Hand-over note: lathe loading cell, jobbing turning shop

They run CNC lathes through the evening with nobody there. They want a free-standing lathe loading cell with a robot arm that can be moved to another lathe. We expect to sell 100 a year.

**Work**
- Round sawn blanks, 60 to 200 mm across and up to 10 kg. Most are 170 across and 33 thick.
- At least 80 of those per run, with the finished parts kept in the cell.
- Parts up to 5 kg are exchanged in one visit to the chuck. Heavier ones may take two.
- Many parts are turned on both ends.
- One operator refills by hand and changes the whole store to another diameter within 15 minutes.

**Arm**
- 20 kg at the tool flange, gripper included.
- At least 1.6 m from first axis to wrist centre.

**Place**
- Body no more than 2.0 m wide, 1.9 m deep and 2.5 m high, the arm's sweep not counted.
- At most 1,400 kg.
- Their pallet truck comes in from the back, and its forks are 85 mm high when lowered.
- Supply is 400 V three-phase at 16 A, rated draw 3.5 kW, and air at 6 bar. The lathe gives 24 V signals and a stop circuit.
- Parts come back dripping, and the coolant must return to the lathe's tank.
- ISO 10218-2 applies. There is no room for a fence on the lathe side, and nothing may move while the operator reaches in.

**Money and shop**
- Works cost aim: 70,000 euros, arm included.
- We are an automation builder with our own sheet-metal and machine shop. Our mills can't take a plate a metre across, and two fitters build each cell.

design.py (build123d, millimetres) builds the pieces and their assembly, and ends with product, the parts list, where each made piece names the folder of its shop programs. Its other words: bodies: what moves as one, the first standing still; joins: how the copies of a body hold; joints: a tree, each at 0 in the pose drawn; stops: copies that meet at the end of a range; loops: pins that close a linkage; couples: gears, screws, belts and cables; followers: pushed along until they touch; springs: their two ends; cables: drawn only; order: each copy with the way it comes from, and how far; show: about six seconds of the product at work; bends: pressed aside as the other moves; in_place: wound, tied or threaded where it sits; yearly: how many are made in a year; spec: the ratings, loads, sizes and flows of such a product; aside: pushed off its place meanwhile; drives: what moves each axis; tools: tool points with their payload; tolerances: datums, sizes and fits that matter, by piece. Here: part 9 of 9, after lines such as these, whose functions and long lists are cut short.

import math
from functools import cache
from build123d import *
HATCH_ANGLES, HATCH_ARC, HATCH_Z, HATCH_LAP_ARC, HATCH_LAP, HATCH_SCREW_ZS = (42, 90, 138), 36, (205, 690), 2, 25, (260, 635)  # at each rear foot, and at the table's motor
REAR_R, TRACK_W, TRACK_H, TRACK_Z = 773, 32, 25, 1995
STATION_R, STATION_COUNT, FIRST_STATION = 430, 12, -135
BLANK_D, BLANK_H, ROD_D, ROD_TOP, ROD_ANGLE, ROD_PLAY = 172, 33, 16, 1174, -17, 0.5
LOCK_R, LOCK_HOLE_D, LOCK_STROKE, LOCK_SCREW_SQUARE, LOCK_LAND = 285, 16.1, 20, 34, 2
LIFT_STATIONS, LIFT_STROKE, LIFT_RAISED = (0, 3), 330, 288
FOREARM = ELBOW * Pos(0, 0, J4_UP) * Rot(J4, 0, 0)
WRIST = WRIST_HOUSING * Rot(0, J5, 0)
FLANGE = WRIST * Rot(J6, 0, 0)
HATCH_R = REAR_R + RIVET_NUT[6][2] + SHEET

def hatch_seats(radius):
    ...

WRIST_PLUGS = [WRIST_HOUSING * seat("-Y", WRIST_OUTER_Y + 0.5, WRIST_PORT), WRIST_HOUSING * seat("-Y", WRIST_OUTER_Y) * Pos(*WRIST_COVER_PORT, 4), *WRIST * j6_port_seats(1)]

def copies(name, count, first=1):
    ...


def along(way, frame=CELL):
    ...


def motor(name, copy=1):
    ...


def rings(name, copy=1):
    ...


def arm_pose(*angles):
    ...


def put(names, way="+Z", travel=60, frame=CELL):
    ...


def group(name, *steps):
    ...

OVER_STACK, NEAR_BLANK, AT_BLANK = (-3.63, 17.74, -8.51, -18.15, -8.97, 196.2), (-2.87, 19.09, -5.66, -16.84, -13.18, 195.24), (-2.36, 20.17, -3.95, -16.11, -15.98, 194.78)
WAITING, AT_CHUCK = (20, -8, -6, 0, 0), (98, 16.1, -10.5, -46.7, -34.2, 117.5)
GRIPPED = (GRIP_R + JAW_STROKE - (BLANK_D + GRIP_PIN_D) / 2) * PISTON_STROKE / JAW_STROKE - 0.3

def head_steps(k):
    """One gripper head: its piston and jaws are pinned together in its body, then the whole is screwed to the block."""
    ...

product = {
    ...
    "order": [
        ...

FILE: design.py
        # The wrist's housing is screwed on before its body goes in, so that a straight driver reaches all six screws
        group(
            "wrist drive", put("Wrist housing-1"), put(rings("Wrist bearing"), "+Y", 30, WRIST), put(copies("Wrist bearing screw", 8), "+Y", 30, WRIST), put("J5 wheel shim-1", "-Y", 60, WRIST), put("J5 hypoid wheel-1", "-Y", 60, WRIST),
            *[
                step for k, axis in enumerate(("J5", "J6"), 1) for step in (
                    group(
                        f"{axis} shaft", put(f"{axis} hypoid pinion-1"), put(rings("Shaft bearing", 2 * k), "+X", 60, FOREARM), put(rings("Shaft bearing", 2 * k - 1), "-X", 60, FOREARM),
                        put(f"Shaft key-{k}", "+Y", 15, FOREARM),
                    ),
                    group(f"{axis} sleeve", put(f"Bearing sleeve-{k}"), put(f"Shaft seal-{k}", "+X", 15, FOREARM)),
                    put(f"Bearing shim-{k}", "-X", 150, FOREARM), put(f"@{axis} shaft", "-X", 200, FOREARM), put(f"Bearing shim-{2 + k}", "-X", 70, FOREARM), put(f"@{axis} sleeve", "-X", 70, FOREARM),
                    put(f"Shaft coupling-{k}", "-X", 50, FOREARM), put(motor("Wrist", k), "-X", 40, FOREARM), put(copies("Wrist motor screw", 4, 4 * k - 3), "-X", 190, FOREARM),
                )
            ],
        ),
        put("@wrist drive", "+X", 300, FOREARM), put(copies("Wrist housing screw", 6), "+X", 300, FOREARM),
        group("J6 eccentric", put("J6 eccentric-1"), put("J6 pinion bearing-1", "-X", 20, WRIST), put("J6 pinion bearing-2", "+X", 20, WRIST)),
        group(
            "wrist body", put("Wrist body-1"), put("@J6 eccentric", "+X", 70, WRIST), put("J6 eccentric screw-1", "+Y", 15, WRIST), put("J6 seal-1", "+X", 40, WRIST),
            put(rings("Cross shaft bearing"), "+Y", 60, WRIST), put("Cross shaft spacer-1", "-Y", 30, WRIST), put(rings("Cross shaft bearing", 2), "-Y", 30, WRIST),
        ),
        put("@wrist body", "+Y", 50, WRIST), put(copies("J5 wheel screw", 7), "+Y", 70, WRIST),
        group("J6 wheel", put("J6 hypoid wheel-1"), put("J6 wheel shim-1", "+Y", 45, WRIST)), put("@J6 wheel", "-Y", 90, WRIST), put("Driving mitre gear-1", "+Y", 50, WRIST), put("End disc M4-1", "+Y", 40, WRIST), put("Mitre screw-1", "+Y", 40, WRIST),
        put("J6 thrust washer-1", "+X", 30, WRIST), put("J6 pinion shaft-1", "+X", 80, WRIST),
        {**put("Driven mitre gear-1", "+Y", 50, WRIST), "aside": {"J6 pinion shaft-1": [12 * v for v in along("+X", WRIST)]}},
        put("J6 thrust ring-1", "+X", 15, WRIST), put("J6 spindle-1", "+X", 50, WRIST), put(rings("Wrist bearing", 2), "+X", 20, WRIST), put(copies("Wrist bearing screw", 8, 9), "+X", 30, WRIST),
        put("Tool flange-1", "+X", 20, WRIST), put(copies("Tool flange screw", 8), "+X", 40, WRIST), put("Tool dowel-1", "+X", 20, WRIST),
        put("Wrist cap-1", "+Y", 15, WRIST), put(copies("Wrist cover screw", 6, 7), "+Y", 20, WRIST), put("Conduit flange-1", "-X", 15, WRIST), put(copies("Wrist cover screw", 2, 13), "-X", 20, WRIST),
        put("Wrist cover-1", "-Y", 20, WRIST), put(copies("Wrist cover screw", 6), "-Y", 20, WRIST),
        *[put(f"Wrist grease plug-{k}", "+Z", 15, place) for k, place in enumerate(WRIST_PLUGS, 1)],
        put("Forearm cover-1", "+Y", 60, FOREARM), put(copies("Forearm cover screw", 3), "+Z", 20, FOREARM), put(copies("Forearm cover screw", 3, 4), "-Z", 20, FOREARM),
        # The gripper
        put("Gripper adapter-1", "+X", 30, FLANGE), put(copies("Adapter screw", 4), "+X", 40, FLANGE), group("gripper block", put("Gripper block-1"), put(copies("Tool dowel", 2, 2), "-X", 20, FLANGE)),
        put("@gripper block", "+X", 30, FLANGE), put(copies("Gripper block screw", 2), "+X", 170, FLANGE), put("Blanking screw-1", "+Y", 15, FLANGE),
        *head_steps(1), *head_steps(2),
        # On site
        group("anchors", put(copies("Anchor rod", 5)), put(copies("Anchor nut", 5))), put("@anchors", "-Z", 120), put(copies("Anchor washer", 5), "+Z", 25), put(copies("Anchor nut", 5, 6), "+Z", 25),
        # The hatches go on once the cell is level and its feet are locked
        *[put(copies("Frame rivet nut", 2, k + 9), "+Z", 20, place) for k, place in enumerate(hatch_seats(REAR_R)) if k % 2 == 0],
        *[put(f"Hatch-{k}", "+X", 30, Rot(0, 0, angle)) for k, angle in enumerate(HATCH_ANGLES, 1)],
        *[put(copies("Panel screw", 2, k + 9), "+Z", 30, place) for k, place in enumerate(hatch_seats(HATCH_R)) if k % 2 == 0],
    ],
    "show": [
        {"move": {"J6": 180, "lift 1": BLANK_H}, "seconds": 0.5},
        {"move": arm_pose(*OVER_STACK), "seconds": 0.5},
        {"move": arm_pose(*NEAR_BLANK), "seconds": 0.2},
        {"move": {**arm_pose(*AT_BLANK), "pusher": -12}, "seconds": 0.2},
        {"move": {"grip 1": GRIPPED}, "seconds": 0.3},
        {"move": arm_pose(*NEAR_BLANK), "seconds": 0.2},
        {"move": arm_pose(*OVER_STACK), "seconds": 0.2},
        {"move": arm_pose(*WAITING, 180), "seconds": 0.5},
        {"move": {**arm_pose(*AT_CHUCK), "lift 1": -LIFT_RAISED}, "seconds": 1.4},
        {"move": {"grip 2": GRIPPED, "table lock": -LOCK_STROKE}, "seconds": 0.3},
        {"move": {"J6": AT_CHUCK[5] - 180, "table": 360 / STATION_COUNT}, "seconds": 1},
        {"move": {"grip 1": 0, "pusher": 0, "table lock": 0}, "seconds": 0.3},
        {"move": arm_pose(*WAITING, 0), "seconds": 1},
    ],
    # These dowel holes are reamed through both pieces once the arm is lined up
    "tolerances": {"together": [["Arm base", "Arm plate"]]},
    "spec": {"size": [1750, None, 2220], "grams": 1220000, "volts": 400, "watts": 3500},
}
